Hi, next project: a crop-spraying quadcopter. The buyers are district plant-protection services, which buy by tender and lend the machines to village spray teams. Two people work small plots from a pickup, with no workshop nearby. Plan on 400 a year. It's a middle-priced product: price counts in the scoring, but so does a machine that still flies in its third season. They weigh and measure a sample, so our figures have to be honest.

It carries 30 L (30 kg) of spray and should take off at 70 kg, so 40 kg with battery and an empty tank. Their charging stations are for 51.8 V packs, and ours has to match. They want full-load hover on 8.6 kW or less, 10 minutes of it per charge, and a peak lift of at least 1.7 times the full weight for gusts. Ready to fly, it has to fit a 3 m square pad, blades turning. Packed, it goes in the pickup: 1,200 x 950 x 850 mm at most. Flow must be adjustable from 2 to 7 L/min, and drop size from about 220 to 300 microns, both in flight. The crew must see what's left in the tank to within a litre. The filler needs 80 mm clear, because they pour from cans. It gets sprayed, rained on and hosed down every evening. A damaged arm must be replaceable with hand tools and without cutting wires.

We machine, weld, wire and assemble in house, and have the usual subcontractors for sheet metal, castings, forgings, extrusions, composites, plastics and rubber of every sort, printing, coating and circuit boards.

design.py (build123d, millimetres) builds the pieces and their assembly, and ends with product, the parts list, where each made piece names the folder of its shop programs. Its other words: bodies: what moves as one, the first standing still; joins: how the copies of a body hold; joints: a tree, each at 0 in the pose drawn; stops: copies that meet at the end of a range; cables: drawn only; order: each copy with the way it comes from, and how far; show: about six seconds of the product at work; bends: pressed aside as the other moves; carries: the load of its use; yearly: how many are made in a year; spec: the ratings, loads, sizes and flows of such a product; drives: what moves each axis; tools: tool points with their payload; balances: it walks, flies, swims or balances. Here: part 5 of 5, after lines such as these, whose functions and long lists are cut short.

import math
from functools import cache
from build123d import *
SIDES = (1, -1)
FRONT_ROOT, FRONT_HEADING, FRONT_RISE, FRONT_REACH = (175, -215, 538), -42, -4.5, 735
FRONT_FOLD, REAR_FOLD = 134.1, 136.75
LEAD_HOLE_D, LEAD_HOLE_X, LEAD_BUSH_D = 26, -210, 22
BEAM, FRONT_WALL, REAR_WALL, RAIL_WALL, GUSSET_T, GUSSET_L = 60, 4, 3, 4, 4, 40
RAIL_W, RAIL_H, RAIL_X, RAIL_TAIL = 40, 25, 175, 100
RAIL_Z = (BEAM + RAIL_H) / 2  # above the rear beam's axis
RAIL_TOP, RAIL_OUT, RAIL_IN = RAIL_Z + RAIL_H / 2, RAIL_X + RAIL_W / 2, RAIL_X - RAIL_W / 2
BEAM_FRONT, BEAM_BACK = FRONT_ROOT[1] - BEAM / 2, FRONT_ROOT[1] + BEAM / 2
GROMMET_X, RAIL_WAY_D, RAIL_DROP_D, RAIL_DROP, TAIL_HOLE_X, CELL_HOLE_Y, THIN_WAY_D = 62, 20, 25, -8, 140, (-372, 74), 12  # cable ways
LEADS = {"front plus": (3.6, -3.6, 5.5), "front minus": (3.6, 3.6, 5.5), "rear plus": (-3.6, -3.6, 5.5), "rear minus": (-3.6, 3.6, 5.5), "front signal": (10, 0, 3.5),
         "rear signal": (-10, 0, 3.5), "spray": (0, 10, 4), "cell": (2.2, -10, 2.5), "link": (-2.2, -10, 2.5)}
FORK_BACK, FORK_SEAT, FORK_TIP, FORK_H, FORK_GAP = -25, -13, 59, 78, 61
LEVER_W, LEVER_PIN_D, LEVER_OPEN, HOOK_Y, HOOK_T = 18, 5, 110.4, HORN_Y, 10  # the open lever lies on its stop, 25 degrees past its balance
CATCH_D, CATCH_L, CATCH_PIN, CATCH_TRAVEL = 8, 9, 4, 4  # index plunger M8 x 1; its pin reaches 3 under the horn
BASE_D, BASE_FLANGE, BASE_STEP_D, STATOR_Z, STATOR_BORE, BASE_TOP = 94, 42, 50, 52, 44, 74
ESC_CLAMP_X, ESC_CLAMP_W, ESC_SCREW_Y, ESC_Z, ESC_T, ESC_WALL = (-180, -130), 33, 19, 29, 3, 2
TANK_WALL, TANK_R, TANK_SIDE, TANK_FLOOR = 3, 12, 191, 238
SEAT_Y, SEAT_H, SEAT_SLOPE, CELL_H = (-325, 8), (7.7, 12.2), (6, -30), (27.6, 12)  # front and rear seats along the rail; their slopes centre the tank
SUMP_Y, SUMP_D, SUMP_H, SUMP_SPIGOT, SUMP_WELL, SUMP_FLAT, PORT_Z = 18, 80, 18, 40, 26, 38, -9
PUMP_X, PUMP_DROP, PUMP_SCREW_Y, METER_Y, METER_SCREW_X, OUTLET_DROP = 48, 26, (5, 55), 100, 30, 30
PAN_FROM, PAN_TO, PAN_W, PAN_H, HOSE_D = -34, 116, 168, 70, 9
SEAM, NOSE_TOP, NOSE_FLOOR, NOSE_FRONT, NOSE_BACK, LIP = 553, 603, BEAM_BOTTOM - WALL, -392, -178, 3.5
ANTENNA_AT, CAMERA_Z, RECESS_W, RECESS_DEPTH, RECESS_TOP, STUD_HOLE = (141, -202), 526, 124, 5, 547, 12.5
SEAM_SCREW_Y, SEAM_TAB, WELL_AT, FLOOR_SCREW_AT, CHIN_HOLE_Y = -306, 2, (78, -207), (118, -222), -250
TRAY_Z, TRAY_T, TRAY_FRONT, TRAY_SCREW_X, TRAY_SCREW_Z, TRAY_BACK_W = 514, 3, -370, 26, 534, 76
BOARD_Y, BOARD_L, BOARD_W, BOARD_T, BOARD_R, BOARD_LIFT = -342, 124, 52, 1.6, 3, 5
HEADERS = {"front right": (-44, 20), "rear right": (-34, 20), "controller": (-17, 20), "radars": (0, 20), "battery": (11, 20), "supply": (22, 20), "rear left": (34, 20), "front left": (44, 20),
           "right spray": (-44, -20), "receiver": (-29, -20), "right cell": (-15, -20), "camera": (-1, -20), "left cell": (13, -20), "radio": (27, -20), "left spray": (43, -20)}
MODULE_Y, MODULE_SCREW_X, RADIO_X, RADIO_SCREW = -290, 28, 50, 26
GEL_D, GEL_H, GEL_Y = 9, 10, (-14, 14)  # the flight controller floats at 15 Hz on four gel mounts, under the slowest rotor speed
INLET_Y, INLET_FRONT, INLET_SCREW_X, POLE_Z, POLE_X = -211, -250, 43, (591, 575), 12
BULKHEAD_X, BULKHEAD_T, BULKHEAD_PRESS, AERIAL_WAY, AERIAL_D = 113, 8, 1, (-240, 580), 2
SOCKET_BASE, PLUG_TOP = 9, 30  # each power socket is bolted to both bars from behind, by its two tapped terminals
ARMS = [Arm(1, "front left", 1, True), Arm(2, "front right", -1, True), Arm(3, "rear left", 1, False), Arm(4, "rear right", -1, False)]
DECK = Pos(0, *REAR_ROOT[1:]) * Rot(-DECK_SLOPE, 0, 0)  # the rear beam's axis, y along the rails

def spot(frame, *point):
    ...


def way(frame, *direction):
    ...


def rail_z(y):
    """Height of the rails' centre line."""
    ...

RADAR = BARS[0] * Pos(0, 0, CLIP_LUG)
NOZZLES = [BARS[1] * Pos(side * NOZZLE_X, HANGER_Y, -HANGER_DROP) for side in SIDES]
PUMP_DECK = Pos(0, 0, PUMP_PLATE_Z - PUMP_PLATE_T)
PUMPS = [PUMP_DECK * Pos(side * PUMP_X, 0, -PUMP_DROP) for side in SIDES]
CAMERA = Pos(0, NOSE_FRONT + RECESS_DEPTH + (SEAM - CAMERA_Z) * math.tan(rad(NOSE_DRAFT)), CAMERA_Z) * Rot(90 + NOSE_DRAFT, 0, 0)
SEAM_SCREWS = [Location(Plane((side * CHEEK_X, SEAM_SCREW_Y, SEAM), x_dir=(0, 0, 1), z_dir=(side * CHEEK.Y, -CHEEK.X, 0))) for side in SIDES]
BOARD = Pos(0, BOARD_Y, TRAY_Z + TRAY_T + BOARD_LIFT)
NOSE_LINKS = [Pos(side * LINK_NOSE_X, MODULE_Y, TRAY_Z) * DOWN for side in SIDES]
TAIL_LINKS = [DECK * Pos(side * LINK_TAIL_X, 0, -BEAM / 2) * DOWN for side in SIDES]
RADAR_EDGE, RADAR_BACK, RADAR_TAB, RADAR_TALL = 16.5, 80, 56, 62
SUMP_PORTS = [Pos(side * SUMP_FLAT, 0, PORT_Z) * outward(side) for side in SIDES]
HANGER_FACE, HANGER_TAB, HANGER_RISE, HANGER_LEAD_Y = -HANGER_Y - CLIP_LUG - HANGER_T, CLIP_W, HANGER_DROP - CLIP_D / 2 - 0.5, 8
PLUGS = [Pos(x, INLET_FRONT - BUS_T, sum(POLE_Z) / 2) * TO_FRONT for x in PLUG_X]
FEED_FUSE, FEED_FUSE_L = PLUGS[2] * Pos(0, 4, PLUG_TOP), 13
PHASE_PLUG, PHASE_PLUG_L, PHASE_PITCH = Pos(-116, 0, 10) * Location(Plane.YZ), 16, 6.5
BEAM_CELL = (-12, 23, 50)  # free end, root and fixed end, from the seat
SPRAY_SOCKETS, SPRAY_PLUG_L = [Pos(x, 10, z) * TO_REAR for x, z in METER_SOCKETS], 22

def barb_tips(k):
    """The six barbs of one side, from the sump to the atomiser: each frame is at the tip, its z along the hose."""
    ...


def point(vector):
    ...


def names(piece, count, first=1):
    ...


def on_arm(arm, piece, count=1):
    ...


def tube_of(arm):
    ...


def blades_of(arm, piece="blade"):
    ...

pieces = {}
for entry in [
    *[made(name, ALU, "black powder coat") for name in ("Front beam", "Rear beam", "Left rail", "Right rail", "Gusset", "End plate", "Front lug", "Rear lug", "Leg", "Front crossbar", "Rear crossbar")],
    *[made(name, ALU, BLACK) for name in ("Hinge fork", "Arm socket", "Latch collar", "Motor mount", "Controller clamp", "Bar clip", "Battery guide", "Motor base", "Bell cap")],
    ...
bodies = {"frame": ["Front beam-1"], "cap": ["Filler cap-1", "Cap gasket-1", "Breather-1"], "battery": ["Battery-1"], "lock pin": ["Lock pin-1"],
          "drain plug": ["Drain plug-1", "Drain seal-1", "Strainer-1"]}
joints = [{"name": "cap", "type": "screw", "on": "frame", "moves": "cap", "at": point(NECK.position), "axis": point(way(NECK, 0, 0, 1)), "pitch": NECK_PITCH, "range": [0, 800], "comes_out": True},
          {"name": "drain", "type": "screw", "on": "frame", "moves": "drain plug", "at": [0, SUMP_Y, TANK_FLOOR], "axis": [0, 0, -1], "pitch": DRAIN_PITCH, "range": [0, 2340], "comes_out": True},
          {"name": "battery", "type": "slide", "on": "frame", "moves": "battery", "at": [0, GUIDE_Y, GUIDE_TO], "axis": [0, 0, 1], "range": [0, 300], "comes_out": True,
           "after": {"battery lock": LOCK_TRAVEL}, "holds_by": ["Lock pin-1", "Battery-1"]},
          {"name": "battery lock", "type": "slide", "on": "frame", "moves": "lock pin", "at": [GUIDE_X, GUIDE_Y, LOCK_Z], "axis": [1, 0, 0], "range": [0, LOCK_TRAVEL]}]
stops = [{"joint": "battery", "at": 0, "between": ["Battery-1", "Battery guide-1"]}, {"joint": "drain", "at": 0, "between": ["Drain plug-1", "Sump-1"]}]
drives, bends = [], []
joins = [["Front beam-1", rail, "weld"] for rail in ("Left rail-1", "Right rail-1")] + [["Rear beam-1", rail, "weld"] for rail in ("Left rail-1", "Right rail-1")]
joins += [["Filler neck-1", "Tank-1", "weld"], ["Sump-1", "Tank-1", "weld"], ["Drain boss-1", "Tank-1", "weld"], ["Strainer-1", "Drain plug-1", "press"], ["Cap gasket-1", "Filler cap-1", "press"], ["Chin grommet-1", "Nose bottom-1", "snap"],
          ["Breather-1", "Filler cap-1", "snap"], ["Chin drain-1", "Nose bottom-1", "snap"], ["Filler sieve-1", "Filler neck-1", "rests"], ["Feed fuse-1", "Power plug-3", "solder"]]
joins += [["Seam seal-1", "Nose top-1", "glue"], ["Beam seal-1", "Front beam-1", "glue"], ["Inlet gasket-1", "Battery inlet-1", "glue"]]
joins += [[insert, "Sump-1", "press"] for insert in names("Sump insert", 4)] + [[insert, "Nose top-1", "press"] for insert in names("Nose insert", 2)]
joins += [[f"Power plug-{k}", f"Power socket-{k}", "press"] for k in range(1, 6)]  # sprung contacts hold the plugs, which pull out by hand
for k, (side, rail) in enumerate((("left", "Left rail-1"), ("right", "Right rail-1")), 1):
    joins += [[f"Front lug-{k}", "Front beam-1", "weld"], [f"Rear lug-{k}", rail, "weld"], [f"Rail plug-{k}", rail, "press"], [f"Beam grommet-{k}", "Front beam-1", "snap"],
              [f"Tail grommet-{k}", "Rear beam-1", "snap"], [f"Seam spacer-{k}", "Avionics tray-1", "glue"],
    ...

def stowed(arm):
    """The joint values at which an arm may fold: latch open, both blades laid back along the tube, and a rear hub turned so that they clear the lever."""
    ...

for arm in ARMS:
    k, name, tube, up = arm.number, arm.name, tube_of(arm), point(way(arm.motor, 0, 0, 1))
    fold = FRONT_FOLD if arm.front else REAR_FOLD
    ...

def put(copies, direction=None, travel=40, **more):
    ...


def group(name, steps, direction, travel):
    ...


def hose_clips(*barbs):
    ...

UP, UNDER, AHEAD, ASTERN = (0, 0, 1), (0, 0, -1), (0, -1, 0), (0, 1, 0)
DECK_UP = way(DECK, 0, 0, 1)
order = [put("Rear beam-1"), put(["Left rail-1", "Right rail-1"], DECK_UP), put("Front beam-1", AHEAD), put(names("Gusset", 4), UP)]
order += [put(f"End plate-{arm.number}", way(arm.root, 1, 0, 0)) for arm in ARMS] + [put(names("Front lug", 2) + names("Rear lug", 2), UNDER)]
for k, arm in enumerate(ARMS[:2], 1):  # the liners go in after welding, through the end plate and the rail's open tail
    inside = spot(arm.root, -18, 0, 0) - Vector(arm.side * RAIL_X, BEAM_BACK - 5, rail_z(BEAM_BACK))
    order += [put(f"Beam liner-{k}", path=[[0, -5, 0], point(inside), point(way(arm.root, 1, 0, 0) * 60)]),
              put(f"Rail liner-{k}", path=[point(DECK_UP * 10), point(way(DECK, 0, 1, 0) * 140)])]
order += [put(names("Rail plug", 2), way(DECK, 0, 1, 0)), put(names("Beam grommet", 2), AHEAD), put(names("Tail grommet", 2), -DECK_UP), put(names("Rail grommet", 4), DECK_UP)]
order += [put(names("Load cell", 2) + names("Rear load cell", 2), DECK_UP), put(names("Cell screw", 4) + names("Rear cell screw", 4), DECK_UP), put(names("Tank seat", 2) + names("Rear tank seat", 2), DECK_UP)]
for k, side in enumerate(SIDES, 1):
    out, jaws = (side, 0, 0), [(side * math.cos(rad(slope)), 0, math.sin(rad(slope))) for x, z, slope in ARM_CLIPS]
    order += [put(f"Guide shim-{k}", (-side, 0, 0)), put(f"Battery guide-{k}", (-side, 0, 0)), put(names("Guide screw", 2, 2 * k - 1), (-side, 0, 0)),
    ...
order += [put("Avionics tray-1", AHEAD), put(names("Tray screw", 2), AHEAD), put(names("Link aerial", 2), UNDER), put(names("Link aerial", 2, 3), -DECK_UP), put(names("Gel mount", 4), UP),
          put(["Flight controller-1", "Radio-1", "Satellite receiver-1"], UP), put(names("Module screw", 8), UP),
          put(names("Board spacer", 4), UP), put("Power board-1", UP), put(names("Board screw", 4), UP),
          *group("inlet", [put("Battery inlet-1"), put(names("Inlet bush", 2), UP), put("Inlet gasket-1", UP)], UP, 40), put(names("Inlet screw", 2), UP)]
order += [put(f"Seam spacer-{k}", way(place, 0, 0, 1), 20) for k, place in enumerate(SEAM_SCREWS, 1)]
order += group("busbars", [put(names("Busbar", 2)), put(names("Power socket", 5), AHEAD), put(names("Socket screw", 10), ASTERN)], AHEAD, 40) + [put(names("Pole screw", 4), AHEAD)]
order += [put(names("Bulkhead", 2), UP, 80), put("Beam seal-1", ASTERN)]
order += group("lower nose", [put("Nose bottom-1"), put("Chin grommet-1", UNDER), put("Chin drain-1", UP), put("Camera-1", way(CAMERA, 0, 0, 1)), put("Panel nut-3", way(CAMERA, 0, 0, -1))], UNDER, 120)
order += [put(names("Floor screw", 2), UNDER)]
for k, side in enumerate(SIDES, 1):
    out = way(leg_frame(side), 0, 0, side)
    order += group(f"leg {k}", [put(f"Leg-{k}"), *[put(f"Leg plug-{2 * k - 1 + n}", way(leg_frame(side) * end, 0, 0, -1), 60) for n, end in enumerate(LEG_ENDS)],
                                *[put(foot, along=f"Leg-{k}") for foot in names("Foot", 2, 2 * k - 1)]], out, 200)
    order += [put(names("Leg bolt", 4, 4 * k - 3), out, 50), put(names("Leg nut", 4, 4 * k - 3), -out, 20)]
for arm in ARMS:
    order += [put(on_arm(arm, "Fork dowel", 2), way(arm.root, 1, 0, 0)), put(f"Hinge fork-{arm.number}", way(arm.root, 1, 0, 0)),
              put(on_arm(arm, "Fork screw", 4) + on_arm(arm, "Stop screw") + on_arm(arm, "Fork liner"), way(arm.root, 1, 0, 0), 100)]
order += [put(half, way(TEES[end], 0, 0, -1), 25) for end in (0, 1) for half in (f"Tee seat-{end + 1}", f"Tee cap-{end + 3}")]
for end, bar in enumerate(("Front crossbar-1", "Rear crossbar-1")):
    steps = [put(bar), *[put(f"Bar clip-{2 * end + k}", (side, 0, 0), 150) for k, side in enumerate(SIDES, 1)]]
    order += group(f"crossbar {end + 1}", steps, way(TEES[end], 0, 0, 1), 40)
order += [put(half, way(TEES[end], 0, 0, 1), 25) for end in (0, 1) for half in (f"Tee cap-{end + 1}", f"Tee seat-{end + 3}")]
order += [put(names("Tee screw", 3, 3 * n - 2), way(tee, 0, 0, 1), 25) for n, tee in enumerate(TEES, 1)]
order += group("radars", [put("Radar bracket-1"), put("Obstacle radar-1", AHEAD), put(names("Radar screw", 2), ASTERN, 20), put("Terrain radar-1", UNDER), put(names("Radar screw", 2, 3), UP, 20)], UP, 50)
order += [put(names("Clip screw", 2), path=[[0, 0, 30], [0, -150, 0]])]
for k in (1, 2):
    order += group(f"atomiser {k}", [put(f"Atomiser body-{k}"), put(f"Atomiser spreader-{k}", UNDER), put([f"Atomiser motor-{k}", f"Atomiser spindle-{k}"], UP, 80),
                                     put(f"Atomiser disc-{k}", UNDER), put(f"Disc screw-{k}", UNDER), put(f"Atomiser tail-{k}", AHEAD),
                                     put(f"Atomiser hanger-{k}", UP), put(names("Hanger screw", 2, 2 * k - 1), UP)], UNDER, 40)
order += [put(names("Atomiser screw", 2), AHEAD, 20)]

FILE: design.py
for arm in ARMS:
    k, out, up, across = arm.number, way(arm.hinge, 1, 0, 0), way(arm.motor, 0, 0, 1), way(arm.motor, 0, -1, 0)
    pin_up, (outer, inner), washers = way(arm.pin, 0, 0, 1), (on_arm(arm, f"Bearing {ring} ring", 2) for ring in ("outer", "inner")), on_arm(arm, "Friction washer", 4)
    # Each bell is balanced with its shaft, in two planes, before it goes on its base; blades are fitted as the numbered pairs in which they were trimmed.
    bell = group(f"bell {k}", [put(f"Rotor ring-{k}"), put(f"Magnet ring-{k}", -up), put(f"Bell cap-{k}", up), put(f"Motor shaft-{k}", up, 70)], up, 60)
    motor = group(f"motor {k}", [put(f"Motor base-{k}"), put([outer[0], inner[0]], -up), put(f"Bearing spacer-{k}", up), put([outer[1], inner[1]], up), put(f"Stator-{k}", up),
                                 *bell, put(f"Circlip-{k}", -up)], up, 40)
    latch = group(f"latch {k}", [put(f"Latch collar-{k}"), put(f"Latch lever-{k}", pin_up, 50), put(f"Lever pin-{k}", out), put(f"Lever nut-{k}", -out, 20)], out, 50)
    order += group(f"arm {k}", [
        put(f"Arm socket-{k}"), put(f"Hinge bush-{2 * k - 1}", pin_up), put(f"Hinge bush-{2 * k}", -pin_up), *latch, put(tube_of(arm), out, 90),
        put(f"Tube liner-{k}", -out), put(f"Collar screw-{k}", -pin_up), put(on_arm(arm, "Controller clamp", 2), out, 260),
        put(f"Motor mount-{k}", out, 90), put(on_arm(arm, "Motor dowel", 2), up), put(on_arm(arm, "Clamp screw", 5), across), *motor, put(on_arm(arm, "Motor screw", 4), -up),
        put(f"Controller plate-{k}", up), put(f"Lead bush-{k}", up), put(f"Speed controller-{k}", up), put(on_arm(arm, "Controller screw", 4), up), put(f"Phase plug-{k}", out, 14),
        put(f"Controller cover-{k}", up, 60), put(on_arm(arm, "Cover screw", 4), up, 60), put(f"Motor guard-{k}", -up, 100), put(on_arm(arm, "Guard screw", 2) + on_arm(arm, "Post screw", 2), -up, 100)], out, 120)
    order += [put(f"Pin washer-{k}", pin_up), put(f"Hinge pin-{k}", pin_up, 100), put(f"Pin nut-{k}", -pin_up, 20)]
    order += group(f"catch {k}", [put([f"Safety catch-{k}", f"Catch pin-{k}"]), put(f"Catch nut-{k}", way(arm.catch, 0, 0, -1), 20)], way(arm.catch, 0, 0, 1), 20)
    order += [put(f"Blade yoke-{k}", up), put(on_arm(arm, "Yoke screw", 4), up), put(on_arm(arm, "Blade sleeve", 2), up), put(on_arm(arm, "Blade spring", 2), up),
              put(washers[::2], up)]
    for blade, core in zip(blades_of(arm), blades_of(arm, "blade core")):
        order += group(blade.lower(), [put(core), put(blade, up)], up, 40)
    order += [put(washers[1::2], up), put(f"Blade strap-{k}", up), put(on_arm(arm, "Blade washer", 2), up), put(on_arm(arm, "Blade bolt", 2), up, 50)]
valves = [step for k in (1, 2) for step in group(f"valve {k}", [put(f"Valve-{k}"), put(f"Valve seal-{k}", ASTERN, 15)], AHEAD, 40)]
pumps = [put("Pump plate-1"), *[put([f"Pump-{k}", f"Impeller-{k}"], UNDER) for k in (1, 2)], *hose_clips(1, 2),
         *group("meter", [put("Flowmeter-1"), *valves, put(names("Valve screw", 4), AHEAD), *hose_clips(3, 4)], UNDER, 40), put(names("Pump screw", 6), UP)]
order += group("tank", [put("Tank-1"), put("Filler neck-1", UP), *group("sump", [put("Sump-1"), put(names("Sump insert", 4), UNDER)], UNDER, 60),
                        *[put(f"{piece}-{k}", (side, 0, 0), 130) for k, side in enumerate(SIDES, 1) for piece in ("Tail seal", "Sump tail")],
                        put("Drain boss-1", UNDER), put("Tap seal-1", UNDER), put("Drain tap-1", UNDER),
                        *group("pumps", pumps, UNDER, 40), put(names("Sump screw", 4), UNDER, 80), put("Pump cover-1", UNDER, 80), put(names("Pan screw", 4), UNDER)], UP, 520)
for k, side in enumerate(SIDES, 1):
    order += [put(f"Tank keeper-{k}", (side, 0, 0), 30), put(names("Keeper screw", 2, 2 * k - 1), (side, 0, 0), 20),
              put(f"Front keeper-{k}", (side, 0, 0), 70), put(names("Front keeper screw", 2, 2 * k - 1), -DECK_UP, 20)]
order += [*hose_clips(0, 5), put(names("Spray plug", 4), ASTERN, 20), put("Filler sieve-1", UP, 110)]
order += group("drain plug", [put("Drain plug-1"), put("Strainer-1", UP), put("Drain seal-1", UP, 90)], UNDER, 140)
# The leads have been drawn through to the nose, bare contacts first; these are snapped into their plugs now, and the nose is shut.
order += [put([f"Power plug-{k}" for k in (1, 2, 4, 5)], AHEAD), *group("feed", [put("Power plug-3"), put("Feed fuse-1", AHEAD)], AHEAD, 40)]
order += group("upper nose", [put("Nose top-1"), put(names("Nose insert", 2), UNDER), put("Seam seal-1", UNDER, 20), put(names("Antenna", 2), UP), put(names("Panel nut", 2), UNDER, 60)], UP, 100)
order += [put(names("Front screw", 2), UNDER, 100), put(names("Top screw", 2), UP, 60)] + [put(f"Seam screw-{k}", way(place, 0, 0, 1), 20) for k, place in enumerate(SEAM_SCREWS, 1)]
order += group("cap", [put("Filler cap-1"), put("Cap gasket-1", UNDER), put("Breather-1", UP)], UP, 40)
order += [put("Battery-1", UP, 330), put(["Battery lock-1", "Lock pin-1"], (1, 0, 0), 30)]

# ---- Electrics
#   Pairs and signal lead are moulded into the potted controller, and end in the nose in plugs with snap-in contacts, so an arm comes off without cutting a wire.
#   The phase leads end in a sealed plug. The controller's cover is only its heat sink, and drains.
#   The fifth plug feeds the power board through a 10 A fuse at the plug; each side's pump, atomiser, flowmeter channel and valve draw 52 V, 2.6 A from the board through a 4 A fuse.
#   They take the pack's whole range, 42 to 58.8 V; pump and atomiser have their drivers built in.
# The board is coated, and has four step-down converters for 100 V behind a suppressor that clamps at 97 V. Each gives 1 A and limits its own current, so a short drops only its own rail:
#   5 V, 0.6 A: the flight controller alone.
#   12 V, 0.6 A: radio and satellite receiver, and the flight controller's back-up input (0.25 A more). This rail stays inside the nose.
#   12 V, 0.7 A: camera and lamp.
#   12 V, 0.5 A: both radars and the four load cells.
# Each speed controller has its own PWM and speed wires from the flight controller. CAN 1 stays inside the nose: receiver, radio and the pack's data, by which the controller limits the current.
# CAN 2, a star at 125 kbit/s, carries only the payload: pumps, atomisers, flowmeter, radars, load cells and lamp.
# The radio has a coax to each of its four aerials: the two in the chin see ahead, the two at the tail astern, and all see to the sides and below.
# All sockets latch. Those of one size have one pin-out and one voltage, so that no swap does harm; each lead is cut to reach its own.
# The rotors have no encoder and no brake. The pack's own electronic switch cuts every drive; a controller also stops when its pulses cease.
cables = []


def at(position, direction, body="frame"):
    return [body, point(position), point(Vector(direction).normalized())]


def on(frame, position, direction, body="frame"):
    return at(spot(frame, *position), way(frame, *direction), body)


def cable(d, finish, *through):
    cables.append({"d": d, "finish": finish, "through": list(through)})


def hose(start, end, *between):
    """6 mm bore, pushed 15 mm over the barb at each end."""
    cable(HOSE_D, "black rubber", *[on(start, (0, 0, z), UP) for z in (-15, 0)], *between, *[on(end, (0, 0, z), UNDER) for z in (0, -15)])


def header(name):
    """Where a lead leaves its plug on the power board."""
    return at(spot(BOARD, *HEADERS[name], BOARD_T + (7 if "spray" in name else 4)), UP)


def beside(path, across, above):
    """The path moved sideways and upward, square to its own direction."""
    moved = []
    for body, position, direction in path:
        sideways = Vector(UP).cross(Vector(direction)).normalized()
        moved.append([body, point(Vector(position) + sideways * across + Vector(direction).cross(sideways) * above), direction])
    return moved


def into_beam(side, lead):
    """From the nose through this lead's hole in the beam's grommet."""
    x, z, d = LEADS[lead]
    return [at((side * (GROMMET_X + x), BEAM_FRONT + y, FRONT_ROOT[2] + z), ASTERN) for y in (-14, 0, FRONT_WALL + 3)]


def into_rail(side):
    """From the front beam into a rail."""
    return [at((side * (GROMMET_X + 30), -213, 532), (side, 0, -0.2)), at((side * (RAIL_X - 30), -218, 526), (side, 0, 0)),
            at((side * RAIL_X, BEAM_BACK - 2, rail_z(BEAM_BACK)), (0, 1, -0.1))]


def through_rail(side):
    return [on(DECK, (side * RAIL_X, y, RAIL_Z), (0, 1, 0)) for y in (-440, -240, -45)]

for arm in ARMS:
    s, body, end = arm.side, f"{arm.name} arm", "front" if arm.front else "rear"
    if arm.front:
        path = [at((s * 98, -212, 545), (s, 0.3, 0.1)), at((s * 142, -201, 543), (s, 0, -0.1))]
    else:
        path = into_rail(s) + through_rail(s) + [on(DECK, (s * (RAIL_X + 2), RAIL_DROP - 1, BEAM / 2 - 1), (s * 0.25, 0.45, -1)), on(DECK, (s * 212, -11, 1), (s, -0.3, -0.1))]
    path += [on(arm.root, (2, 0, 0), (1, 0, 0)), on(arm.hinge, (FORK_SEAT - 2, 0, 0), (1, 0, 0))]
    path += [on(arm.hinge, (40, 0, 0), (1, 0, 0), body)]
    for n in range(13):  # three loose turns in the tube give 125 mm of slack; folding takes 105
        cos, sin = math.cos(n * math.pi / 2), math.sin(n * math.pi / 2)
        path.append(on(arm.hinge, (85 + 18 * n, 14 * cos, 14 * sin), (18, -22 * sin, 22 * cos), body))
    if arm.front:
        path.append(on(arm.hinge, (335, 3, 10), (1, -0.2, 0), body))
    path += [on(arm.motor, (-250, 0, -10), (1, 0, 0), body), on(arm.motor, (LEAD_HOLE_X + 1, 0, 26), (0.15, 0, 1), body), on(arm.motor, (-193, 0, 49), (1, 0, 0.6), body)]
    plug = PLUGS[{1: 4, 2: 0, 3: 3, 4: 1}[arm.number]]
    for pole, finish in ((1, "red silicone"), (-1, "black silicone")):
        start = spot(plug, 0, 4 * pole, PLUG_TOP)
        lead = into_beam(s, f"{end} {'plus' if pole > 0 else 'minus'}") + beside(path[:-3], 0, -3.2 * pole) + beside(path[-3:], 3.2 * pole, 0)
        turn = (start.Z - lead[0][1][2]) / 2
        cable(5.5, finish, at(start, AHEAD), at((start.X, start.Y - turn - 2, start.Z - turn), UNDER), at((lead[0][1][0], start.Y - 2, lead[0][1][2]), ASTERN), *lead)
    signal = into_beam(s, f"{end} signal") + beside(path[:-3], -5.2 * s * (1 if arm.front else -1), 0) + beside(path[-3:], 0, 5)
    x = signal[0][1][0]
    cable(3.5, "grey PVC", header(arm.name), at((x - s * 10, -306, 548), (s * 0.4, 1, 0)), *signal)
    for y, finish in ((-PHASE_PITCH, "red silicone"), (0, "yellow silicone"), (PHASE_PITCH, "black silicone")):
        cable(4.5, finish, on(arm.motor * Pos(0, 0, ESC_Z + ESC_T) * PHASE_PLUG, (y, 0, PHASE_PLUG_L), UP, body), on(arm.motor, (-70, y, 40.5), (1, 0, 0), body), on(arm.motor, (-53, y, STATOR_Z - 5), (1, 0, 1), body))

for pole, finish in ((1, "red silicone"), (-1, "black silicone")):
    start = spot(FEED_FUSE, 0, 0, FEED_FUSE_L) if pole > 0 else spot(PLUGS[2], 0, -4, PLUG_TOP)
    cable(2.5, finish, at(start, AHEAD), at((24 - 2 * pole, -318, 568), (-0.2, -0.6, -1)), at(spot(BOARD, HEADERS["supply"][0] - 2 * pole, HEADERS["supply"][1], 10), UNDER))
cable(2.5, "grey PVC", header("battery"), at((7, -312, 580), (-0.1, 1, 0.6)), at((0, -275, 583), ASTERN), at((0, INLET_FRONT, sum(POLE_Z) / 2), ASTERN))
MODULE_Z = TRAY_Z + TRAY_T
cable(4, "grey PVC", header("controller"), at((-14, -308, 566), ASTERN), at((-12, -292, MODULE_Z + GEL_H + 22), UNDER))
cable(3, "grey PVC", header("radio"), at((42, -338, 562), ASTERN), at((42, -302, MODULE_Z + 14), UNDER))
cable(3, "grey PVC", header("receiver"), at((-42, -338, 562), ASTERN), at((-42, -302, MODULE_Z + 14), UNDER))
cable(2, "black PVC", at((44, -308, MODULE_Z + 14), UP), at((30, -338, 568), (-0.5, -1, 0)), at((4, -372, 545), (-0.3, -0.3, -1)), at(spot(CAMERA, 0, 2.5, -12), AHEAD))  # video
cable(2, "black PVC", header("camera"), at((HEADERS["camera"][0] / 2, -364, 546), (-1, -0.3, 0)), at((1, -369, 534), UNDER), at(spot(CAMERA, 0, 0, -12), AHEAD))
for s in SIDES:
    cable(AERIAL_D, "black PVC", at((s * ANTENNA_AT[0], ANTENNA_AT[1], NOSE_TOP - 12), UNDER), at((s * 138, -222, 578), (-s * 0.2, -1, 0)),
          *[at((s * x, *AERIAL_WAY), (-s, 0, 0)) for x in (BULKHEAD_X + BULKHEAD_T, BULKHEAD_X)], at((s * 96, -262, 572), (-s * 0.5, -1, -0.3)),
          at((s * 60 - 15, -268, 560), (-1, 0, -0.1)), at((-44 + 2 * s, -278, MODULE_Z + 14), UNDER))
for x, end in ((-2.5, [at((-2.5, -285, 430), (0, -1, -1)), on(RADAR, (0, 9, 65), UNDER)]), (2.5, [at((2.5, -222, 380), UNDER), on(RADAR, (0, RADAR_BACK - 1.5, -16), AHEAD)])):
    cable(3, "black PVC", header("radars"), at((x, -318, 552), (0, 0.4, 1)), at((x, -290, 566), ASTERN), at((x, -263, 546), UNDER), at((x, -263, 512), UNDER), at((x, CHIN_HOLE_Y, 474), UNDER), at((x, CHIN_HOLE_Y, 462), UNDER), *end)
for k, (s, side) in enumerate(zip(SIDES, ("left", "right"))):
    hose_z, nozzle = PUMPS[k].position.Z - OUTLET_DROP, NOZZLES[k]
    plugs = [PUMP_DECK * Pos(0, METER_Y + SPRAY_PLUG_L, 0) * socket for socket in SPRAY_SOCKETS[2 * k:2 * k + 2]]
    trunk = into_beam(s, "spray") + beside(into_rail(s)[:1], 0, 8.5) + beside(into_rail(s)[1:] + through_rail(s), -s * 5.5, 0)
    cable(4, "black PVC", header(f"{side} spray"), at((s * 55, -320, 558), (s * 0.2, 1, 0)), *trunk,
          on(DECK, (s * (RAIL_X - 2), RAIL_DROP + 6, BEAM / 2 - 1), (-s * 0.2, 0.4, -1)), on(DECK, (s * TAIL_HOLE_X, 0, -BEAM / 2 + 6), UNDER), on(DECK, (s * TAIL_HOLE_X, 0, -BEAM / 2 - 6), UNDER),
          at((s * 105, 235, 262), (-s * 0.4, -0.7, -1)), at((s * 62, 168, 210), (-s * 0.6, -1, -0.1)), on(plugs[0], (0, 0, 0), UNDER))
    cable(3, "black PVC", at((s * 38, 68, 198), ASTERN), at((s * 38, METER_Y - 10, 198), ASTERN))
    cable(3, "black PVC", on(plugs[1], (0, 0, 0), UP), at((s * 62, 300, 180), (s * 0.15, 1, 0)), on(nozzle, (-s * 27, -32, 10), (s * 0.1, 1, 0.2)), on(nozzle, (-s * 11, 6, 15), (s, 0.4, 0)),
          on(nozzle, (0, HANGER_LEAD_Y, 0), UNDER))
    cable(2.5, "black PVC", header(f"{side} cell"), at((s * 45, -318, 544), (s * 0.4, 1, 0)), at((s * 64, -282, 535), ASTERN), *into_beam(s, "cell"), *beside(into_rail(s)[:1], 0, -8),
          *beside(into_rail(s)[1:] + through_rail(s)[:1], s * 1, 6.5), on(DECK, (s * (RAIL_X - 1.5), CELL_HOLE_Y[0], RAIL_TOP - 2), (0, 0.2, 1)),
          on(DECK, (s * (RAIL_X - 1.5), SEAT_Y[0] - 20, RAIL_TOP + 18), (0, 1, 0)))
    cable(2.5, "black PVC", on(DECK, (s * (RAIL_X + 4), SEAT_Y[0] - 20, RAIL_TOP + 18), AHEAD), on(DECK, (s * (RAIL_X + 1.8), CELL_HOLE_Y[0], RAIL_TOP - 2), UNDER),
          *[on(DECK, (s * (RAIL_X + 11), y, RAIL_Z + 4), ASTERN) for y in (CELL_HOLE_Y[0] + 30, -150, CELL_HOLE_Y[1] - 30)], on(DECK, (s * RAIL_X, CELL_HOLE_Y[1], RAIL_TOP - 2), UP),
          on(DECK, (s * RAIL_X, SEAT_Y[1] + BEAM_CELL[2], RAIL_TOP + 9), AHEAD))
    # link aerials
    span = [at((36, -283, 556), (-1, 0, 0.3)), at((-36, -283, 556), (-1, 0, -0.3))] if s < 0 else []
    cable(2.5, "black PVC", at((RADIO_X + 5 * s, MODULE_Y, MODULE_Z + 14), UP), *beside(span, 3, 0), on(NOSE_LINKS[k], (0, 0, -19), UP), on(NOSE_LINKS[k], (0, 0, -5), UP))
    cable(2.5, "black PVC", at((RADIO_X + 5 * s, MODULE_Y + 7, MODULE_Z + 14), UP), *span, at((s * (RADIO_X + 6), -273, 539), ASTERN), *into_beam(s, "link"), *beside(into_rail(s) + through_rail(s), -s * 4.5, -4.8),
          on(DECK, (s * (RAIL_X - 6), RAIL_DROP, BEAM / 2 - 1), (-s * 0.3, 0.4, -1)), on(DECK, (s * 110, 0, 4), (-s, 0, 0)), on(TAIL_LINKS[k], (0, 0, -5), UP))
    # hoses: sump -> pump -> valve -> flowmeter -> atomiser
    sump, inlet, outlet, valve, meter, atomiser = barb_tips(k)
    hose(sump, inlet, at((s * 116, -32, 226), (0, -1, -0.15)), at((s * 82, -78, 203), (-s, 0, -0.4)))
    hose(outlet, valve)
    hose(meter, atomiser, at((s * 77, 270, 152), (s * 0.3, 1, -0.15)))
    cable(2.5, "black PVC", at((s * PUMP_X, METER_Y - 20, hose_z + 34), UP), at((s * PUMP_X, METER_Y - 10, hose_z + 45), ASTERN))


def spin(turns):
    return {**{f"{arm.name} rotor": arm.hand * 360 * turns for arm in ARMS}, **{f"{side} {unit}": 720 * turns for side in ("left", "right") for unit in ("pump", "atomiser")}}


product = {
    "name": "Crop spraying quadcopter",
    "yearly": 400,
    "balances": True,
    "pieces": pieces,
    "bodies": bodies,
    "joins": joins,
    "joints": joints,
    "stops": stops,
    "bends": bends,
    "drives": drives,
    "tools": [{"on": "Tank-1", "at": [0, 120, 450], "payload_kg": 30}],
    "cables": cables,
    "order": order,
    "carries": [{"on": ["Tank-1"], "newtons": 300}],
    "show": [{"move": {f"{arm.name} catch": CATCH_TRAVEL for arm in ARMS}, "seconds": 0.2},
             {"move": {f"{arm.name} latch": LEVER_OPEN for arm in ARMS}, "seconds": 0.4},
             {"move": {**{f"{arm.name} catch": 0 for arm in ARMS}, **{joint: value for arm in ARMS for joint, value in stowed(arm).items()}}, "seconds": 0.7},
             {"move": {f"{arm.name} fold": REAR_FOLD for arm in ARMS[2:]}, "seconds": 0.9},
             {"move": {f"{arm.name} fold": FRONT_FOLD for arm in ARMS[:2]}, "seconds": 0.9},
             {"move": {f"{arm.name} fold": 0 for arm in ARMS[:2]}, "seconds": 0.8},
             {"move": {f"{arm.name} fold": 0 for arm in ARMS[2:]}, "seconds": 0.8},
             {"move": {f"{arm.name} {joint}": value for arm in ARMS for joint, value in (("rotor", 0), ("blade 1", 0), ("blade 2", 0), ("catch", CATCH_TRAVEL))}, "seconds": 0.7},
             {"move": {f"{arm.name} latch": 0 for arm in ARMS}, "seconds": 0.4},
             {"move": {f"{arm.name} catch": 0 for arm in ARMS}, "seconds": 0.2},
             {"move": spin(6), "seconds": 3, "steady": True}],
    # 70 kg at take-off less 30 kg of spray
    "spec": {"grams": 40000, "volts": 51.8, "watts": 8600, "run_hours": 0.17,
             "loads": [{"on": f"Motor mount-{k}", "newtons": 350, "way": [0, 0, 1]} for k in (1, 3)],
             "flows": [{"of": "water", "bar": 0.05, "in": [0, SUMP_Y + 40, TANK_FLOOR + 30], "out": point(spot(Pos(0, SUMP_Y, TANK_FLOOR) * port, 0, 0, 20)), "bore": 4} for port in SUMP_PORTS]},
}
